Subject: Plier-type nail clipper for cats and small dogs

Hello,

We supply grooming salons and pet shops, and we need a plier-type claw clipper for cats and small dogs. We expect to sell 200,000 a year. One hand always holds the paw, so the other must unlock the tool, cut and lock it again alone.

It must take claws up to 6 mm thick and cut through in one squeeze. At least twice the hand's force, measured at mid-grip, should reach the claw. Many of our groomers have small hands: fully open, the tool may span no more than 75 mm at mid-grip. It must open by itself, and closing it empty should take no more than 15 N there. It must survive a 150 N squeeze anywhere along the grips, and wet hands must not slip.

Owners are afraid of cutting the quick. Give them a way to limit the piece removed to 4 mm. It must stay where it is put, and experienced users must be able to get it out of the way.

Locked, the tool should fit within 150 x 55 x 16 mm and weigh under 80 g. The cutting edges should then overlap by at least 0.5 mm, so that nothing in a drawer or apron pocket gets between them. It must not spring open when it falls 1 m onto tiles. It gets wiped with disinfectant and put away damp, and it hangs on our 6 mm pegs.

The maker is a hand-tool works that also moulds plastics. Final assembly is at hand benches with no curing ovens, and the toolroom can look after only one blanking outline for the blades.

Regards,
Purchasing, grooming tools

## Design

**What one hand has to do**

The hand squeezes, frees the lock, cuts and locks again while the other holds the paw. So the jaws need a return spring, and the lock must lie near the thumb.

The worst load is 150 N at the grip's rear end, 86 mm behind the pivot. With the claw 20 mm in front, that puts 150 x 86 / 20 = 645 N on the claw and about 800 N on the pivot.

**Reach, opening and hand span**

Mid-grip lies 55 mm behind the pivot, so the levers multiply the hand's force by 55 / 20 = 2.75. With the notch 23.3 mm out they would give only 2.4, and after the spring and friction any squeeze below roughly 100 N would bring less than twice its force to the claw. The arms open 26° from the locked position, which leaves about 7.8 mm between the edges and 6.7 mm between the noses.

A notch only 15 mm out would give more force, but its opening would be 15 x sin 26° - 1.0 = 5.6 mm, with no room to enter a 6 mm claw. Opening to 40° would restore the room, but the mid-grip span would grow from 68 to 79 mm, past the limit.

**Edges that hold the claw**

Two straight edges would meet a 6 mm claw at a half-angle of asin(3 / 20) = 8.6°. Wet steel with a friction of 0.1 holds only up to 5.7°, so the claw would slide toward the nose. Each blade therefore has a concave edge of 5.7 mm radius, which centres the claw.

The bevel is 45° on the outer face only, so the inner faces can slide flat on each other. The edges overlap by 1.0 mm locked, of which play can take 0.4 mm. A further 4° of squeeze takes the overlap to 2.4 mm, so the cut finishes before the handles meet.

**Steel inside the handles**

A bare 2.5 mm steel handle would press the hand with 150 / (2.5 x 62) = 1 MPa. A 12 mm wide one brings that to 0.2 MPa, so the steel gets a plastic handle.

A tang buried only 20 mm deep would lever itself loose: its thin edges would press on the ABS with about 60 MPa, and ABS yields near 40. I run the tang back to 80 mm behind the pivot, 6 mm short of the grip's end.

The tang's slimmest part is most heavily stressed 43 mm behind the pivot, where it is 4.1 mm deep. If the steel carries everything there, the stress is 150 x 43 / (2.5 x 4.1² / 6) = 920 MPa. The 1.5 mm inner corner 20 mm behind the pivot governs: the tang is 5.2 mm deep there, which gives 880 MPa, and a notch factor of about 1.3 makes that some 1,150. Stainless 420 at about 52 HRC yields near 1,400 MPa.

Both blades share one outline, turned over, so one blanking die serves both. Only the pierced holes differ: the upper blade's pivot hole has flats, and two small holes beside it hold the safety stop. The blanks are pierced, hardened and ground.

**A pivot without slack**

The blades must not part, or the claw folds between them. A rivet's end play depends on each stroke of the press. A bolt with a nylon-insert nut can be set on each tool: run down solid, then eased by 5°, which is 0.8 x 5 / 360 = 0.01 mm. Tilted over the washer's 6 mm radius, that is 0.04 mm at the notch.

A flattened wave washer under the bolt's head keeps about 50 N on the stack. The lower blade turns on a 6 mm journal. Two flats key the bolt to the upper blade, so that cutting doesn't work the nut round. The bolt is cold headed from 23MnB4, hardened and nickel plated.

**Opening by itself**

A torsion spring on the pivot would add three coils of 0.8 mm to a tool already 14.4 mm thick over the nut: 16.8 mm, over the limit. A compression coil fits between the handle heads, in blind pockets 23.2 mm behind the pivot.

It is 7 mm outside, of 0.8 mm stainless wire, with a rate of about 1.2 N/mm. Its load is held to 5%, so that the tool still closes lightly when the pivot is dry. Open, it is compressed by 9 mm and gives 10.8 N on a 20.8 mm lever, or 225 N mm. I estimate pivot friction at 90 N mm oiled and 185 dry, so the jaws open either way. Fully squeezed it is 14.4 mm long, clear of its solid length of about 11.6 mm.

Opening ends when each blade's heel meets a seat on the opposite handle. Closing ends at a shoulder on the hanging handle's head.

**A lock under the thumb**

A loop over the tails would be simple, but it would lie some 75 mm behind the front of the grip, where the thumb can't reach. Instead, an acetal latch turns in a slot in the front of one handle, with its tab about 20 mm ahead of the grip.

The upper blade's heel rests on the latch's nose. The spring's 531 N mm over an 11 mm lever makes 48 N there. The nose is an arc about the latch pin, so this force can't turn it. A 0.45 mm lip hooks under the heel against knocks. The 4° of extra squeeze moves the heel 0.8 mm away and frees the lip. A moulded spring finger with a pip holds the latch when it is unlocked.

**Limiting the cut**

A stainless paddle turns about the pivot under the nut. The blade's 2.5 mm and a 1 mm step put it 3.5 mm from the cutting plane. The washer's 50 N pinches it, but against that alone about 50 x 0.15 x 7 / 22 = 2.4 N would move it, and so would a knock.

So a spring tongue is slit into the paddle's waist. A pip 0.3 mm high under its tip clicks into one hole in the upper blade when the paddle is over the notch, and into another when it is turned aside. The tongue and the strips beside it give about 63 N/mm, so lifting the pip takes 19 N. Up the pip's 45° flank, with friction, that is 19 x 1.35 x 7.1 / 22 = 8.3 N at the paddle, or about 11 N with the washer's 2.4 N. The paddle swings through about 190°, well clear of the opening.

**Moulding and stamping at 200,000 a year**

This volume carries moulds and a progressive die. Each ABS handle is moulded round its finished blade, parted in the middle plane, with 1.5° of draft and a side core for the spring pocket; one handle needs a second core for the latch slot. Pins pinch the tang in the mould. The inner web is 4.4 mm thick and grooves core the heaviest parts, against sink.

A TPE grip is shot into a recess of each handle and fills the pin holes. Waves and dots give wet hands a hold. No glue is needed. The latch pin's hole crosses the slot's core, so it is drilled afterwards.

The M5 lock nut, the wave washer and the 2.5 x 10 coiled latch pin are bought.

**Order on the bench**

1. Mould handles and grips onto the blades.
2. Put the latch in its slot and press in its pin.
3. Oil the blades and lay them together with the spring in its pockets.
4. Pass the oiled bolt and washer through from below.
5. Add the paddle, run the nut down, ease it by 5°, and try the tool.

**Check against the brief**

- Unlocking, cutting and locking with one hand: to be tested. The thumb must turn the tab while the fingers hold the squeeze; if small hands can't reach it, the tab must move back.
- Locked size: met, 135.4 x 44.5 x 14.4 mm over the nut with the paddle turned forward. Turned aside, the paddle stands out and makes the width 49.3 mm.
- Mass under 80 g: to be tested; I estimate 64 g.
- 6 mm claws: met, about 7.8 mm of opening.
- Cut in one squeeze: the edges pass by 2.4 mm; the finish is to be tested.
- Twice the hand's force: met from 55 N up. The return spring and friction take about 13 N first, and the loaded journal's friction another 2 N, so 55 N gives (55 - 15) x 2.75 / 55 = 2.0 times. At 150 N the journal takes 5 N, which leaves (150 - 18) x 2.75 / 150 = 2.4 times. Below 55 N the claw gets less than twice; whether lighter squeezes matter is a question for the buyer.
- Span at mid-grip: met, 68 mm.
- Opens by itself: met by calculation, even dry.
- Closing at 15 N: met oiled, at 12 N. The pivot must be kept oiled, but wiping removes oil, and with a spring 15% too strong a dry tool would need up to an estimated 15.5 N. The spring is therefore held to 5%, at a higher price: dry, the tool closes at (580 x 1.05 + 185) / 55 = 14.4 N. The 185 is my estimate, so the dry friction must still be measured.
- 150 N anywhere on the grips: the steel has 1.2 times in hand at the tang's inner corner; the plastic round the tang is to be tested.
- Wet grip: to be tested.
- Cut limited to 4 mm: met, 3.5 mm. Staying put is to be tested: by the sum above the tongue holds the paddle to about 11 N, where friction alone would give way at 2.4 N.
- Overlap of 0.5 mm locked: met when new. About 0.2 mm of play at the heel nearly doubles at the notch, which is the price of a latch and pivot that turn freely. A nominal 0.6 mm would shrink to 0.2 mm, so the notches are ground for 1.0 mm, which leaves 1.0 - 0.4 = 0.6 mm. In storage the 48 N makes the acetal latch and the ABS round its pin creep, and 0.055 mm at the heel would use up the spare 0.1 mm, so the creep must be worked out before release.
- 1 m drop: to be tested. Locked, the lip holds the latch; unlocked, a knock can overcome its light detent.
- Damp and disinfectant: to be tested. The blades are stainless, though 420 can pit under chlorine, but the bolt and nut are only plated; if they rust, they must become stainless too. Some disinfectants crack stressed ABS, as round the pressed latch pin, so the buyer must name those in use.
- 6 mm peg: met, 7.6 mm hole.
- Bench assembly and one blade outline: met.

design.py (build123d, millimetres) builds the pieces and their assembly, and ends with product, the parts list, where each made piece names the folder of its shop programs. Its other words: bodies: what moves as one, the first standing still; joins: how the copies of a body hold; joints: a tree, each at 0 in the pose drawn; after: joints that move first; holds_by: the pair that keeps a setting, or hand, or load; stops: copies that meet at the end of a range; followers: pushed along until they touch; springs: their two ends; order: each copy with the way it comes from, and how far; show: about six seconds of the product at work; limbs: a latch, tab or flap that bends as part of its piece; yearly: how many are made in a year; spec: the ratings, loads, sizes and flows of such a product; turn: leaves its place by turning.

FILE: design.py
"""Plier-type pet nail clipper, shut and locked. The pivot is the Z axis."""
from functools import cache
from math import cos, pi, radians, sin, sqrt, tan

from build123d import *


# Both arms are drawn about the pivot, shear plane at z = 0, handle toward +y. The near arm is turned over.
HALF, DRAFT = 6, 1.5  # half the thickness of a handle's head; draft of moulded walls
SQUEEZE, OPENING = 4, 26  # travel of the arms each way from the locked pose

# Blade: corners as (x, y, radius)
BLADE_T = 2.5
PIVOT_HOLE, HOLE_FLATS = 6.1, 5.05  # round in the lower blade, with two flats in the upper
JAW = [(-7, 14.3, 5), (14.9, 4.9, 1.3), (17.4, 0.9, 4.7), (22, 0.9, 3.5), (23.4, 2, 1.3), (30.9, 2.9, 1.3),
       (31.6, -1.6, 10), (29.9, -6.2, 2.5), (-7.45, -11.55, 0.6), (-7.25, -9.7, 0.8), (-5.2, -7.9, 3),
       (-8.8, 1.2, 6)]
TANG = [(-12, 4.2, 3), (-18.6, 4.8, 2), (-18.6, 9.3, 1.5), (-28, 9.3, 6), (-44, 13.8, 20), (-62, 14, 40),
        (-80, 13.4, 1.5), (-80, 16.8, 1.5), (-63, 18.2, 40), (-46, 18.1, 30), (-24, 14.6, 20)]  # backs the grip
NOTCH, NOTCH_R, EDGE_ANGLE = (20, 6.2), 5.7, 45  # the edges overlap by 1.0 locked
ANCHOR, ANCHOR_D = (-13.7, 9.6), 3.5  # hole in the tang, on the latch pin's axis

# Handle: ribs of the bow as (outer edge, inner edge, half thickness)
BOW = [((-4, 15.2), (-11, -16), HALF), ((-13, 17), (-17, -9.5), HALF), ((-22, 18.6), (-23, -2.6), HALF),
       ((-31, 20), (-29.5, 4.8), HALF), ((-40, 21), (-37, 11), HALF), ((-50, 21.8), (-47, 13.2), HALF),
       ((-60, 22), (-58, 13.7), 5.8), ((-70, 21.8), (-68, 13.7), 5.4), ((-80, 21), (-78, 13.4), 4.9),
       ((-89, 19.4), (-86, 12.8), 4.4), ((-96.5, 16.5), (-91.5, 11), 3.9), ((-102, 11), (-95, 7.5), 3.4),
       ((-104, 1), (-96, 1), 3)]
FRONT, FRONT_R, HEAD_GAP = [(-13.2, 5.5), (-6.3, 16)], 1.5, 4.8
NUB, NUB_W, NUB_HALF = (-11.4, 6.6), 6, 5.6
HEEL_SEAT = [(-12, 2.6), (-9.8, 4.2), (-9.8, 6.3), (-12, 6.3)]  # the opening stop, a buttress on the nub
WEB_HALF, EDGE_R = 2.2, 0.6
WEB_EDGE = [(-29, 1), (-35.3, 7), (-42.5, 9.7), (-56, 10.7), (-70, 11), (-77, 10.9), (-81.2, 8.3), (-83, 5), (-83.4, 1)]
WEB_ROOT = [(-99, 1), (-96, 12), (-80, 17), (-40, 17), (-25, 1)]  # inside the bow
HANGING_TAIL, LOCK_TAIL = [(-106, 3), (-83, 1.8)], [(-106, 7), (-83, 5.3)]  # inner faces of the tails
HANG_HOLE, HANG_D = (-88.3, 7.2), 7.6
SHOULDER_X, SHOULDER_Z = (-18.5, -12), (5, -1)  # the closing stop, on the hanging handle's head
PAD, PAD_SIZE, PAD_H = (-99, 6.5), (3.2, 2.2), 1.2  # on the lock handle's tail; props the bows under a hard squeeze

# Grooves in the underside that core the thickest parts, as (three points of an arc, height of the floor)
GROOVE_W = 2
TAIL_GROOVE = [(-88.5, 15.8), (-94.5, 13.3), (-98.3, 9.2)], -1.2
HEAD_GROOVE = [(-14, 9.6), (-23, 10.6), (-32, 10.9)], 2

# Grip
GRIP_EDGE, GRIP_CORNER = [(-24, 12.8), (-58, 15.3), (-86, 14.2)], 1.5
GRIP_T, GRIP_PROUD = 1.5, 0.2
PROPS, PROP_D = [(-48, 16.6), (-71, 16.2)], 2  # mould pins pinch the tang here; the grip fills their holes
KEY = (-83, 15.8)  # a hole behind the tang's end keys the grip
WAVE_X, WAVE_PITCH, WAVE_DEPTH, WAVES = -28, 8.5, 0.6, 7
DOT_X, DOT_PITCH, DOT_R, DOT_H, DOTS = -29.5, 5, 0.8, 0.3, 12
DOT_ROW = 0.68  # share of the way up the rounded edge

# Return spring: preloaded even when the jaws are open
SPRING_X, SEAT_Y, POCKET_D = -23.2, 8, 7.4
SPRING_D, WIRE, COILS, SPRING_FREE = 7, 0.8, 12.5, 35  # 11 N open, 23 N locked, held to 5%

# Latch, drawn about its pin with the lever along +x. Its nose is an arc about the pin, so the blade's heel can't
# turn it; the lip hooks under the heel, so it lets go only while the handles are squeezed.
LATCH_POSE, LATCH_T, LATCH_PLAY, THROW = 45, 2.4, 0.1, 36
HUB_R, HUB_ARC, NOSE_R, NOSE_ARC, LIP_R, LIP_ARC = 2.4, (90, 150), 6.4, (-44, 22), 6.85, (-58, 10)
TAB = [(8.8, 3.5, 0.8), (8.9, -3.4, 2), (9.6, -5.2, 0.8), (12.7, -2.2, 1.5), (11, 2.4, 2)]
TAB_RISE, NECK = 2.4, [(9.5, -4.2), (9.5, 2.2)]
SLIT, FINGER_T, FINGER_L = 1, 1, 6  # the detent: a spring finger along the lever's back
PIP_R, PIP_H = 1.3, 0.7  # its pip rides up the slot's wall and clicks into a notch
BACK = HUB_R + SLIT + FINGER_T
PIN_D, PIN_L, PIN_Z, PIN_DEPTH = 2.5, 10, 0.2, 10.5  # ISO 8751 coiled spring pin, tight in the handle only
EYE_D, EYE_LEAD = PIN_D + 0.2, 0.3  # the latch turns freely on it

# Safety stop, drawn pointing along +y
STOP_T, STOP_POSE, STOP_SWING = 0.91, 182, (-16.8, 174)  # its swing with the tool locked
STOP_HOLE, EYE_R, WAIST, WAIST_Y, PADDLE_R, PADDLE_Y = 5.3, 4.7, 7.8, 11, 5.2, 21.9
STEP_Y, STEP_H, STEP_ANGLE, STEP_R = 10, 1, 20, 3.7  # lifts the paddle to 3.5 from the shear plane
TONGUE, TONGUE_W, TONGUE_SLIT = (5.25, 16.5), 2.8, 0.9  # a spring tongue, slit free from its tip to its root
CLICK_Y, CLICK_R, CLICK_H, CLICK_D = 7.1, 0.9, 0.3, 2.5  # its pip, and the holes in the upper blade that take it
STOP_OVER = 75  # turn from the hole for the paddle aside to the one for the paddle over the notch

# Pivot, oiled: M5 x 0.8 bolt, DIN 985 nut, light wave washer. The nut is run down until the washer is flat, then eased
# by the end play: the blades can't part, and the washer's 50 N holds the safety stop. Two flats key the bolt to the
# upper blade, so that cutting doesn't turn the nut on the safety stop.
BOLT_D, PITCH, BOLT_L, THREAD_L = 5, 0.8, 11.3, 5.4
TIP_CHAMFER, CUP_D, CUP_H = 0.4, 3, 0.4
JOURNAL_D, JOURNAL_L, FLATS, FLATS_L = 5.99, 2.8, 5, 2.3  # the journal is 6 once plated
HEAD_D, HEAD_H, HEAD_R, SLOT_W, SLOT_H = 12, 2.4, 0.8, 1.2, 1.2
WASHER_D, WASHER_BORE, WASHER_T, END_PLAY = 12, 6.4, 0.4, 0.01
NUT_AF, NUT_HEX, NUT_H, NUT_COLLAR, NUT_INSERT, NUT_POSE = 8, 3.2, 5, 7.6, 5.8, 30

BASE = (Align.CENTER, Align.CENTER, Align.MIN)


def polar(radius, angle):
    return radius * cos(radians(angle)), radius * sin(radians(angle))


def outline(corners):
    """A face through (x, y, radius) corners."""
    with BuildSketch(mode=Mode.PRIVATE) as face:
        with BuildLine():
            FilletPolyline([c[:2] for c in corners], radius=[c[2] for c in corners], close=True)
        make_face()
    return face.sketch


def flank(half):
    """The rounded outer edge of a rib, from the parting line to the flat top."""
    return Edge.make_bezier((0, 0), (0.1, 0.6 * half), (0.4 * half, half), (1.1 * half, half))


def bow(ribs):
    """The upper half of a bar, lofted through ribs."""
    faces = []
    for outer, inner, half in ribs:
        across = Vector(inner) - Vector(outer)
        w, lean = across.length, 1.2 + 0.8 * (HALF - half)
        wall = Edge.make_bezier((w - 0.6, half), (w + 0.4, half), (w + lean / 2, 0.8 * half), (w + lean, 0))
        edges = [flank(half), Edge.make_line((1.1 * half, half), wall @ 0), wall, Edge.make_line(wall @ 1, (0, 0))]
        faces.append(Plane(outer, across, (across.Y, -across.X)) * Wire(edges))
    return Solid.make_loft(faces)


def grip_rib(x):
    """The bow's rib at x, standing a little proud, less the finger waves."""
    phase = (WAVE_X - x) / WAVE_PITCH
    hollow = WAVE_DEPTH * cos(pi * phase) ** 2 if -0.5 < phase < WAVES - 0.5 else 0
    spine = Edge.make_spline([Vector(*outer, half) for outer, _, half in BOW])
    point = spine.intersect(Plane.YZ.offset(x))[0]
    return (x, point.Y + GRIP_PROUD - hollow), (x, 10), point.Z


def dot(x, side):
    """The centre of a dot on the grip's shoulder."""
    (_, y), _, half = grip_rib(x)
    edge = flank(half)
    u, z, _ = edge @ DOT_ROW + edge.tangent_at(DOT_ROW).rotate(Axis.Z, 90) * (DOT_H - DOT_R)
    return x, y - u, side * z


@cache
def grip_room():
    """The recess that the grip fills: all outside its edge, less the handle's core."""
    front, _, rear = GRIP_EDGE
    with BuildPart() as core:
        add(bow([((x, y - GRIP_T), inner, half - 0.8 * GRIP_T) for (x, y), inner, half in BOW[1:11]]))
        with BuildSketch(), Locations(*PROPS, KEY):
            Circle(PROP_D / 2)
        extrude(amount=HALF, taper=-DRAFT, mode=Mode.SUBTRACT)
        mirror(about=Plane.XY)
    with BuildPart() as room:
        with BuildSketch() as plan:
            with BuildLine():
                ThreePointArc(GRIP_EDGE)
                Polyline(front, (front[0], 26), (rear[0], 26), rear)
            make_face()
            fillet(plan.vertices().sort_by(Axis.Y)[:2], GRIP_CORNER)
        extrude(amount=HALF + 1, taper=-DRAFT)
        mirror(about=Plane.XY)
        add(core.part, mode=Mode.SUBTRACT)
    return room.part


def spring_pocket(length=SEAT_Y):
    """The drafted pin that forms a spring seat."""
    with BuildPart(mode=Mode.PRIVATE) as pin:
        with BuildSketch(Plane.XZ.offset(-SEAT_Y)), Locations((SPRING_X, 0)):
            Circle(POCKET_D / 2)
        extrude(amount=length, taper=-1)
    return pin.part


def latch_slot(reach=12):
    """The room in which the latch swings, open toward +x. Thrown, the latch lies on its back wall, pip in notch."""
    wall, low = LATCH_POSE + THROW, -HUB_R - 0.4
    corner = ((low * cos(radians(wall)) - BACK) / sin(radians(wall)), low)
    x, y, _ = Vector(corner) + Vector(polar(15, wall))
    with BuildPart(mode=Mode.PRIVATE) as slot:
        with BuildSketch(), Locations(ANCHOR):
            add(outline([(reach, low, 1), (reach, y, 1), (x, y, 1), (*corner, 1.5)]))
            with Locations(polar(BACK + PIP_H - PIP_R, wall + 90)):
                Circle(PIP_R + 0.05)
        extrude(amount=LATCH_T + 3 * LATCH_PLAY, dir=(0, 0, 1))
    return slot.part


@cache
def blade():
    """What both blades share: jaw, heel, tang and bevel."""
    with BuildPart(mode=Mode.PRIVATE) as plate:
        with BuildSketch():
            add(outline(JAW + TANG))
            with Locations(ANCHOR):
                Circle(ANCHOR_D / 2, mode=Mode.SUBTRACT)
        extrude(amount=BLADE_T, dir=(0, 0, -1))
        with Locations((*NOTCH, -BLADE_T / 2)):  # the bevel, on the outer face
            Cone(NOTCH_R + BLADE_T / tan(radians(EDGE_ANGLE)), NOTCH_R, BLADE_T, mode=Mode.SUBTRACT)
    return plate.part


def make_upper_blade():
    with BuildPart() as part:
        add(blade())
        with BuildSketch():
            Circle(PIVOT_HOLE / 2)
            Rectangle(2 * PIVOT_HOLE, HOLE_FLATS, mode=Mode.INTERSECT)
            with Locations(*[polar(CLICK_Y, -90 - STOP_POSE - turn) for turn in (0, STOP_OVER)]):
                Circle(CLICK_D / 2)
        extrude(amount=-BLADE_T, mode=Mode.SUBTRACT)
    return part.part


def make_lower_blade():
    with BuildPart() as part:
        add(blade())
        Hole(PIVOT_HOLE / 2)
    return part.part


def handle(tail):
    """What both handles share: bow, web, nub, heel seat, grip recess and spring pocket."""
    along = (Vector(FRONT[1]) - Vector(FRONT[0])).normalized()
    front = Plane(FRONT[0], along, (along.Y, -along.X, tan(radians(DRAFT))))
    with BuildPart() as web:
        with BuildSketch():
            with BuildLine():
                Spline(WEB_EDGE)
                Polyline(WEB_EDGE[-1], *WEB_ROOT, WEB_EDGE[0])
            make_face()
        extrude(amount=WEB_HALF)
        fillet(web.edges().group_by(Axis.Z)[-1].sort_by(SortBy.LENGTH)[-1], EDGE_R)
    with BuildPart() as nub:
        with BuildSketch(), Locations(NUB):
            Rectangle(NUB_W, NUB_W, align=Align.MAX)
        extrude(amount=NUB_HALF, taper=DRAFT)
        fillet(nub.edges().group_by(Axis.Z)[-1], 2 * EDGE_R)
    with BuildPart() as body:
        add(bow(BOW))
        split(bisect_by=Plane.XZ, keep=Keep.BOTTOM)
        split(bisect_by=front, keep=Keep.BOTTOM)
        fillet([e for e in body.faces().filter_by(front).edges() if min(e.center().Y, e.center().Z) > 1], FRONT_R)
        add([web.part, nub.part])
        with BuildSketch():
            Polygon(*tail, (-30, HEAD_GAP / 2), (0, HEAD_GAP / 2), (0, 30), (tail[0][0], 30), align=None)
        extrude(amount=HALF + 1, taper=DRAFT, mode=Mode.INTERSECT)
        mirror(about=Plane.XY)
        with BuildSketch():  # takes the shape of the other blade's heel, fully open
            Polygon(*HEEL_SEAT, align=None)
            add(outline([(x, -y, r) for x, y, r in JAW + TANG]), rotation=OPENING, mode=Mode.SUBTRACT)
        extrude(amount=BLADE_T)
        add(grip_room(), mode=Mode.SUBTRACT)
        add(spring_pocket(), mode=Mode.SUBTRACT)
    return body.part


def groove(path, floor, side):
    """A drafted groove in the underside, which faces up (side = 1) or down as the handle is drawn."""
    with BuildPart(mode=Mode.PRIVATE) as room:
        for z, width in ((floor, GROOVE_W), (HALF + 1, GROOVE_W + 0.4)):
            with BuildSketch(Plane.XY.offset(side * z)):
                SlotArc(Edge.make_three_point_arc(*path), width)
        loft()
    return room.part


def shoulder():
    """The block that meets the lock handle's head once the edges have passed each other."""
    corners = [(x, y) for x in SHOULDER_X for y in (HEAD_GAP, -HEAD_GAP / 2 - x * tan(radians(SQUEEZE)))]
    with BuildPart(mode=Mode.PRIVATE) as block:
        for z in SHOULDER_Z:
            with BuildSketch():
                Polygon(*corners[:2], *corners[:1:-1], align=None)
            extrude(amount=z, taper=0.6)
    return block.part


def hanging_moulding():
    with BuildPart() as part:
        add([handle(HANGING_TAIL), shoulder()])
        add([groove(*TAIL_GROOVE, 1), groove(*HEAD_GROOVE, 1)], mode=Mode.SUBTRACT)
        with BuildSketch(), Locations(HANG_HOLE):
            Circle(HANG_D / 2)
        extrude(amount=HALF, both=True, taper=-5, mode=Mode.SUBTRACT)
    return part.part


def lock_moulding():
    with BuildPart() as part:
        add(handle(LOCK_TAIL))
        add(groove(*TAIL_GROOVE, -1), mode=Mode.SUBTRACT)
        with BuildSketch(Plane.XZ.offset(-PAD[1] - 1)), Locations((PAD[0], 0)):
            RectangleRounded(*PAD_SIZE, 0.6)
        extrude(amount=1 + PAD_H, taper=5)
        add(latch_slot(), mode=Mode.SUBTRACT)
    return part.part


def make_hanging_handle():
    with BuildPart() as part:
        add(hanging_moulding())
        add(blade(), mode=Mode.SUBTRACT)
    return part.part


def make_lock_handle():
    with BuildPart() as part:
        add(lock_moulding())
        add(blade(), mode=Mode.SUBTRACT)
        with Locations((*ANCHOR, PIN_DEPTH - HALF)):  # blind from below, ending in the drill's point
            Cylinder(PIN_D / 2, 2 * HALF, rotation=(180, 0, 0), align=BASE, mode=Mode.SUBTRACT)
            Cone(PIN_D / 2, 0, 0.3 * PIN_D, align=BASE, mode=Mode.SUBTRACT)
    return part.part


def make_grip():
    with BuildPart() as grip:
        add(bow([grip_rib(WAVE_X - k * WAVE_PITCH / 6) for k in range(-4, 6 * WAVES + 2)]))
        mirror(about=Plane.XY)
        with Locations([dot(DOT_X - k * DOT_PITCH, side) for k in range(DOTS) for side in (1, -1)]):
            Sphere(DOT_R)
        add(grip_room(), mode=Mode.INTERSECT)
        add(blade(), mode=Mode.SUBTRACT)
    return grip.part


def make_latch():
    """Drawn about its pin, in the middle of its thickness."""
    tab, pip = outline(TAB), sqrt(PIP_H * (2 * PIP_R - PIP_H))
    with BuildPart() as latch:
        with BuildSketch():
            with BuildLine():
                hub = CenterArc((0, 0), HUB_R, *HUB_ARC)
                lip = CenterArc((0, 0), LIP_R, *LIP_ARC)
                nose = CenterArc((0, 0), NOSE_R, *NOSE_ARC)
                root = CenterArc((FINGER_L - SLIT / 2, HUB_R + SLIT / 2), SLIT / 2, -90, 180)
                tip = ThreePointArc((pip, BACK), (0, BACK + PIP_H), (-pip, BACK))
                Line(hub @ 1, lip @ 0)
                Line(lip @ 1, nose @ 0)
                Polyline(nose @ 1, *NECK, (FINGER_L, BACK), tip @ 0)
                Polyline(tip @ 1, (-pip, BACK - FINGER_T), root @ 1)
                Line(root @ 0, hub @ 0)
            make_face()
            add(tab)
        extrude(amount=LATCH_T / 2)
        with Locations((0, 0, LATCH_T / 2)):
            CounterSinkHole(EYE_D / 2, EYE_D / 2 + EYE_LEAD, counter_sink_angle=90)
        with BuildSketch(Plane.XY.offset(LATCH_T / 2)):  # thumb tab, drafted
            add(tab)
        with BuildSketch(Plane.XY.offset(LATCH_T / 2 + TAB_RISE)):
            offset(tab, -TAB_RISE * tan(radians(DRAFT)))
        loft()
        fillet(latch.edges().group_by(Axis.Z)[-1], EDGE_R)
        mirror(about=Plane.XY)
    return latch.part


def stop_plan():
    """The safety stop seen from above: eye, waist and paddle, with the tongue slit free."""
    with BuildSketch(mode=Mode.PRIVATE) as plan:
        with BuildLine():
            eye = CenterArc((0, 0), EYE_R, -90, 97)
            paddle = CenterArc((0, PADDLE_Y), PADDLE_R, -10, 100)
            Spline(eye @ 1, (WAIST / 2, WAIST_Y), paddle @ 0, tangents=(eye % 1, paddle % 0))
            mirror(about=Plane.YZ)
        make_face()
        with Locations(*[(side * (TONGUE_W + TONGUE_SLIT) / 2, sum(TONGUE) / 2) for side in (1, -1)]):
            SlotCenterToCenter(TONGUE[1] - TONGUE[0], TONGUE_SLIT, rotation=90, mode=Mode.SUBTRACT)
        with Locations((0, TONGUE[0])):
            Rectangle(TONGUE_W + TONGUE_SLIT, TONGUE_SLIT, mode=Mode.SUBTRACT)
    return plan.sketch


def make_safety_stop():
    run, z = STEP_H / tan(radians(STEP_ANGLE)) / 2, STOP_T / 2
    with BuildPart() as stop:
        with BuildSketch(Plane.YZ):
            with BuildLine():
                FilletPolyline((-10, z), (STEP_Y - run, z), (STEP_Y + run, z + STEP_H), (30, z + STEP_H),
                               radius=STEP_R + z)
                offset(amount=z)
            make_face()
        extrude(amount=10, both=True)
        extrude(stop_plan(), 5, both=True, mode=Mode.INTERSECT)
        Hole(STOP_HOLE / 2)
        with Locations((0, CLICK_Y, -CLICK_H)):  # the pip, sunk 0.1 into the tongue
            Cone(CLICK_R, CLICK_R + CLICK_H + 0.1, CLICK_H + 0.1, align=BASE)
    return stop.part


def make_pivot_bolt():
    with BuildPart() as bolt:
        with Locations((0, 0, -HEAD_H)):
            Cylinder(HEAD_D / 2, HEAD_H, align=BASE)
            fillet(bolt.edges().sort_by(Axis.Z)[0], HEAD_R)
            Box(HEAD_D, SLOT_W, SLOT_H, align=BASE, mode=Mode.SUBTRACT)
        Cylinder(JOURNAL_D / 2, JOURNAL_L, align=BASE)
        with BuildSketch(Plane.XY.offset(JOURNAL_L)):
            Circle(JOURNAL_D / 2)
            Rectangle(2 * JOURNAL_D, FLATS, mode=Mode.INTERSECT)
        extrude(amount=FLATS_L)
        with Locations((0, 0, JOURNAL_L + FLATS_L)):
            Cylinder(BOLT_D / 2, BOLT_L - JOURNAL_L - FLATS_L, align=BASE)
        chamfer(bolt.edges().sort_by(Axis.Z)[-1], TIP_CHAMFER)
        with Locations((0, 0, BOLT_L - CUP_H)):  # the cupped end
            Cone(CUP_D / 4, CUP_D / 2, CUP_H, align=BASE, mode=Mode.SUBTRACT)
    return bolt.part


def make_lock_nut():  # steel body and nylon ring drawn as one
    with BuildPart() as nut:
        Cylinder(NUT_AF / 2 + 0.6, NUT_HEX, align=BASE)
        chamfer(nut.edges().filter_by(GeomType.CIRCLE), 0.55)
        with BuildSketch():
            RegularPolygon(NUT_AF / 2, 6, major_radius=False)
        extrude(amount=NUT_HEX, mode=Mode.INTERSECT)
        Cylinder(NUT_COLLAR / 2, NUT_H, align=BASE)
        fillet(nut.edges().sort_by(Axis.Z)[-1], 0.7)
        with Locations((0, 0, NUT_H)):
            CounterBoreHole(BOLT_D / 2, NUT_INSERT / 2, 0.4)
    return nut.part


def ring(outer, bore, height):
    with BuildPart() as part:
        Cylinder(outer / 2, height, align=BASE)
        Hole(bore / 2)
    return part.part


def make_wave_washer():  # one wave, pressed all but flat under the bolt's head; drawn flat
    return ring(WASHER_D, WASHER_BORE, WASHER_T)


def make_return_spring():  # the coils are drawn as a tube of the fitted length
    return ring(SPRING_D, SPRING_D - 2 * WIRE, 2 * SEAT_Y)


def make_latch_pin():  # drawn solid and at its fitted size
    with BuildPart() as pin:
        Cylinder(PIN_D / 2, PIN_L, align=BASE)
        chamfer(pin.edges().filter_by(GeomType.CIRCLE), 0.2)
    return pin.part


HEAD_Z, STOP_Z = HALF - BLADE_T - WASHER_T - END_PLAY, HALF + BLADE_T
LATCH_Z = HALF + LATCH_PLAY + LATCH_T / 2
FINGER_ROOT = Vector(*ANCHOR, LATCH_Z) + Vector(FINGER_L - SLIT / 2, BACK - FINGER_T / 2).rotate(Axis.Z, LATCH_POSE)

TONGUE_ROOT = Vector(0, TONGUE[1], STOP_Z + STEP_H + STOP_T / 2).rotate(Axis.Z, STOP_POSE)

if __name__ == "__main__":
    far, near = Location((0, 0, HALF)), Location((0, 0, HALF), (180, 0, 0))
    grip = make_grip()
    assembly = Compound(children=[
        near * make_upper_blade(),  # Upper blade-1
        far * make_lower_blade(),  # Lower blade-1
        near * make_hanging_handle(),  # Hanging handle-1
        far * make_lock_handle(),  # Lock handle-1
        near * grip,  # Grip-1
        far * grip,  # Grip-2
        Location((*ANCHOR, LATCH_Z), LATCH_POSE) * make_latch(),  # Latch-1
        Location((*ANCHOR, PIN_Z)) * make_latch_pin(),  # Latch pin-1
        Location((SPRING_X, -SEAT_Y, HALF), (-90, 0, 0)) * make_return_spring(),  # Return spring-1
        Location((0, 0, HEAD_Z)) * make_pivot_bolt(),  # Pivot bolt-1
        Location((0, 0, HEAD_Z)) * make_wave_washer(),  # Wave washer-1
        Location((0, 0, STOP_Z), STOP_POSE) * make_safety_stop(),  # Safety stop-1
        Location((0, 0, STOP_Z + STOP_T), NUT_POSE) * make_lock_nut(),  # Lock nut-1
    ])

product = {
    "name": "Pet nail clipper",
    "yearly": 200000,

    "pieces": {
        "Upper blade": {"folder": "upper_blade", "material": "stainless steel 420", "finish": "stainless steel"},
        "Lower blade": {"folder": "lower_blade", "material": "stainless steel 420", "finish": "stainless steel"},
        "Hanging handle": {"folder": "hanging_handle", "material": "ABS", "finish": "black plastic"},
        "Lock handle": {"folder": "lock_handle", "material": "ABS", "finish": "black plastic"},
        "Grip": {"folder": "grip", "material": "TPE", "finish": "#ee4f27 plastic"},
        "Latch": {"folder": "latch", "material": "acetal (POM)", "finish": "black plastic"},
        "Safety stop": {"folder": "safety_stop", "material": "stainless spring steel 301", "finish": "stainless steel"},
        "Pivot bolt": {"folder": "pivot_bolt", "material": "bolt steel 23MnB4", "finish": "nickel",
                       "threads": [{"male": True, "d": BOLT_D, "pitch": PITCH,
                                    "from": [0, 0, BOLT_L - THREAD_L], "to": [0, 0, BOLT_L]}]},
        "Return spring": {"folder": "return_spring", "material": "stainless spring steel 301", "finish": "stainless steel"},
        "Lock nut": {"bought": "DIN985 M5 nylon-insert lock nut", "material": "steel", "finish": "nickel",
                     "threads": [{"male": False, "d": BOLT_D, "pitch": PITCH, "from": [0, 0, 0], "to": [0, 0, NUT_H]}]},
        "Wave washer": {"bought": "single-wave spring washer 6.4 x 12 x 0.4, 0.75 high, 50 N when flat",
                        "material": "stainless spring steel 301", "finish": "stainless steel"},
        "Latch pin": {"bought": "ISO8751 2.5x10 light coiled spring pin", "material": "stainless spring steel 301",
                      "finish": "stainless steel"},
    },
    "bodies": {
        "upper arm": ["Upper blade-1", "Hanging handle-1", "Grip-1", "Pivot bolt-1", "Wave washer-1", "Lock nut-1"],
        "lower arm": ["Lower blade-1", "Lock handle-1", "Grip-2", "Latch pin-1"],
        "latch": ["Latch-1"],
        "safety stop": ["Safety stop-1"],
    },
    "joins": [
        ["Hanging handle-1", "Upper blade-1", "overmould"], ["Grip-1", "Hanging handle-1", "overmould"],
        ["Lock handle-1", "Lower blade-1", "overmould"], ["Grip-2", "Lock handle-1", "overmould"],
        ["Latch pin-1", "Lock handle-1", "press"],  # driven in, and held by its own spring
    ],
    "joints": [
        {"name": "open", "type": "hinge", "on": "upper arm", "moves": "lower arm", "at": [0, 0, HALF],
         "axis": [0, 0, -1], "range": [-SQUEEZE, OPENING], "after": {"unlock": THROW}},
        {"name": "unlock", "type": "hinge", "on": "lower arm", "moves": "latch", "at": [*ANCHOR, LATCH_Z],
         "axis": [0, 0, 1], "range": [0, THROW], "after": {"open": -SQUEEZE},
         "holds_by": ["Latch-1", "Lock handle-1"]},
        {"name": "guard", "type": "hinge", "on": "upper arm", "moves": "safety stop", "at": [0, 0, STOP_Z],
         "axis": [0, 0, 1], "range": list(STOP_SWING), "holds_by": ["Safety stop-1", "Upper blade-1"]},
    ],
    "limbs": [{"name": "detent", "of": "Latch-1", "at": list(FINGER_ROOT), "axis": [0, 0, 1], "range": [0, 7],
               "box": [[-HUB_R, HUB_R + SLIT / 2, -LATCH_T], [FINGER_L - SLIT / 2, BACK + 2 * PIP_H, LATCH_T]]},
              {"name": "tongue", "of": "Safety stop-1", "at": list(TONGUE_ROOT),
               "axis": list(Vector(-1, 0, 0).rotate(Axis.Z, STOP_POSE)), "range": [0, 4],
               "box": [[-(TONGUE_W + TONGUE_SLIT) / 2, TONGUE[0], -1], [(TONGUE_W + TONGUE_SLIT) / 2, TONGUE[1], 3]]}],
    "followers": [{"joint": "detent", "between": ["detent", "Lock handle-1"], "toward": -1},
                  {"joint": "tongue", "between": ["tongue", "Upper blade-1"], "toward": -1}],
    "stops": [
        {"joint": "open", "at": -SQUEEZE, "between": ["Lock handle-1", "Hanging handle-1"]},
        {"joint": "open", "at": OPENING, "between": ["Upper blade-1", "Lock handle-1"]},
        {"joint": "unlock", "at": 0, "between": ["Latch-1", "Lower blade-1"]},
        {"joint": "unlock", "at": THROW, "between": ["Latch-1", "Lock handle-1"]},
        {"joint": "guard", "at": STOP_SWING[0], "between": ["Safety stop-1", "Hanging handle-1"]},
        # The latch's lip holds it against the safety stop, to some 40 N on the paddle
        {"joint": "guard", "at": STOP_SWING[1], "between": ["Safety stop-1", "Latch-1"]},
    ],
    "springs": [{"copy": "Return spring-1", "from": ["upper arm", [SPRING_X, -SEAT_Y, HALF]],
                 "to": ["lower arm", [SPRING_X, SEAT_Y, HALF]]}],
    "order": [  # handles and grips don't slide on: each is moulded in place round what is there
        {"put": ["Lower blade-1"]},
        {"put": ["Lock handle-1"], "from": [-1, 0, 0], "travel": 60},
        {"put": ["Grip-2"], "from": [0, 1, 0], "travel": 15},
        {"put": ["Latch-1"], "from": [1, 0, 0], "travel": 20},
        {"put": ["Latch pin-1"], "from": [0, 0, -1], "travel": 15},
        {"put": ["Return spring-1"], "from": [0, -1, 0], "travel": 20},
        {"group": "hanging arm", "steps": [
            {"put": ["Upper blade-1"]},
            {"put": ["Hanging handle-1"], "from": [-1, 0, 0], "travel": 60},
            {"put": ["Grip-1"], "from": [0, -1, 0], "travel": 15}]},
        {"put": ["@hanging arm"], "from": [0, -1, 0], "travel": 35,  # its pivot face oiled; squeezed to pass the latch's lip
         "turn": {"at": [0, 0, HALF], "axis": [0, 0, 1], "angle": -SQUEEZE}},
        {"put": ["Wave washer-1"], "from": [0, 0, -1], "travel": 10},  # oiled, like the bolt's journal
        {"put": ["Pivot bolt-1"], "from": [0, 0, -1], "travel": 20},
        {"put": ["Safety stop-1"], "from": [0, 0, 1], "travel": 15},
        {"put": ["Lock nut-1"], "from": [0, 0, 1], "travel": 15},  # run down solid, then eased by 5 degrees
    ],
    "spec": {
        "size": [137, None, None],
        "loads": [{"on": "Grip-2", "newtons": 200, "way": [0, -1, 0], "at": [-55, 22, HALF]},
                  {"on": "Grip-2", "newtons": 200, "way": [0, -1, 0], "at": [-83, 20.5, HALF]}],
    },
    "show": [
        {"move": {"open": -SQUEEZE}, "seconds": 0.4},
        {"move": {"unlock": THROW}, "seconds": 0.5},
        {"move": {"open": OPENING}, "seconds": 0.8},
        {"move": {"guard": STOP_OVER}, "seconds": 0.9},
        {"move": {"open": -SQUEEZE}, "seconds": 0.7},
        {"move": {"open": OPENING}, "seconds": 0.7},
        {"move": {"open": -SQUEEZE}, "seconds": 0.7},
        {"move": {"unlock": 0}, "seconds": 0.5},
        {"move": {"open": 0, "guard": 0}, "seconds": 0.8},
    ],
}
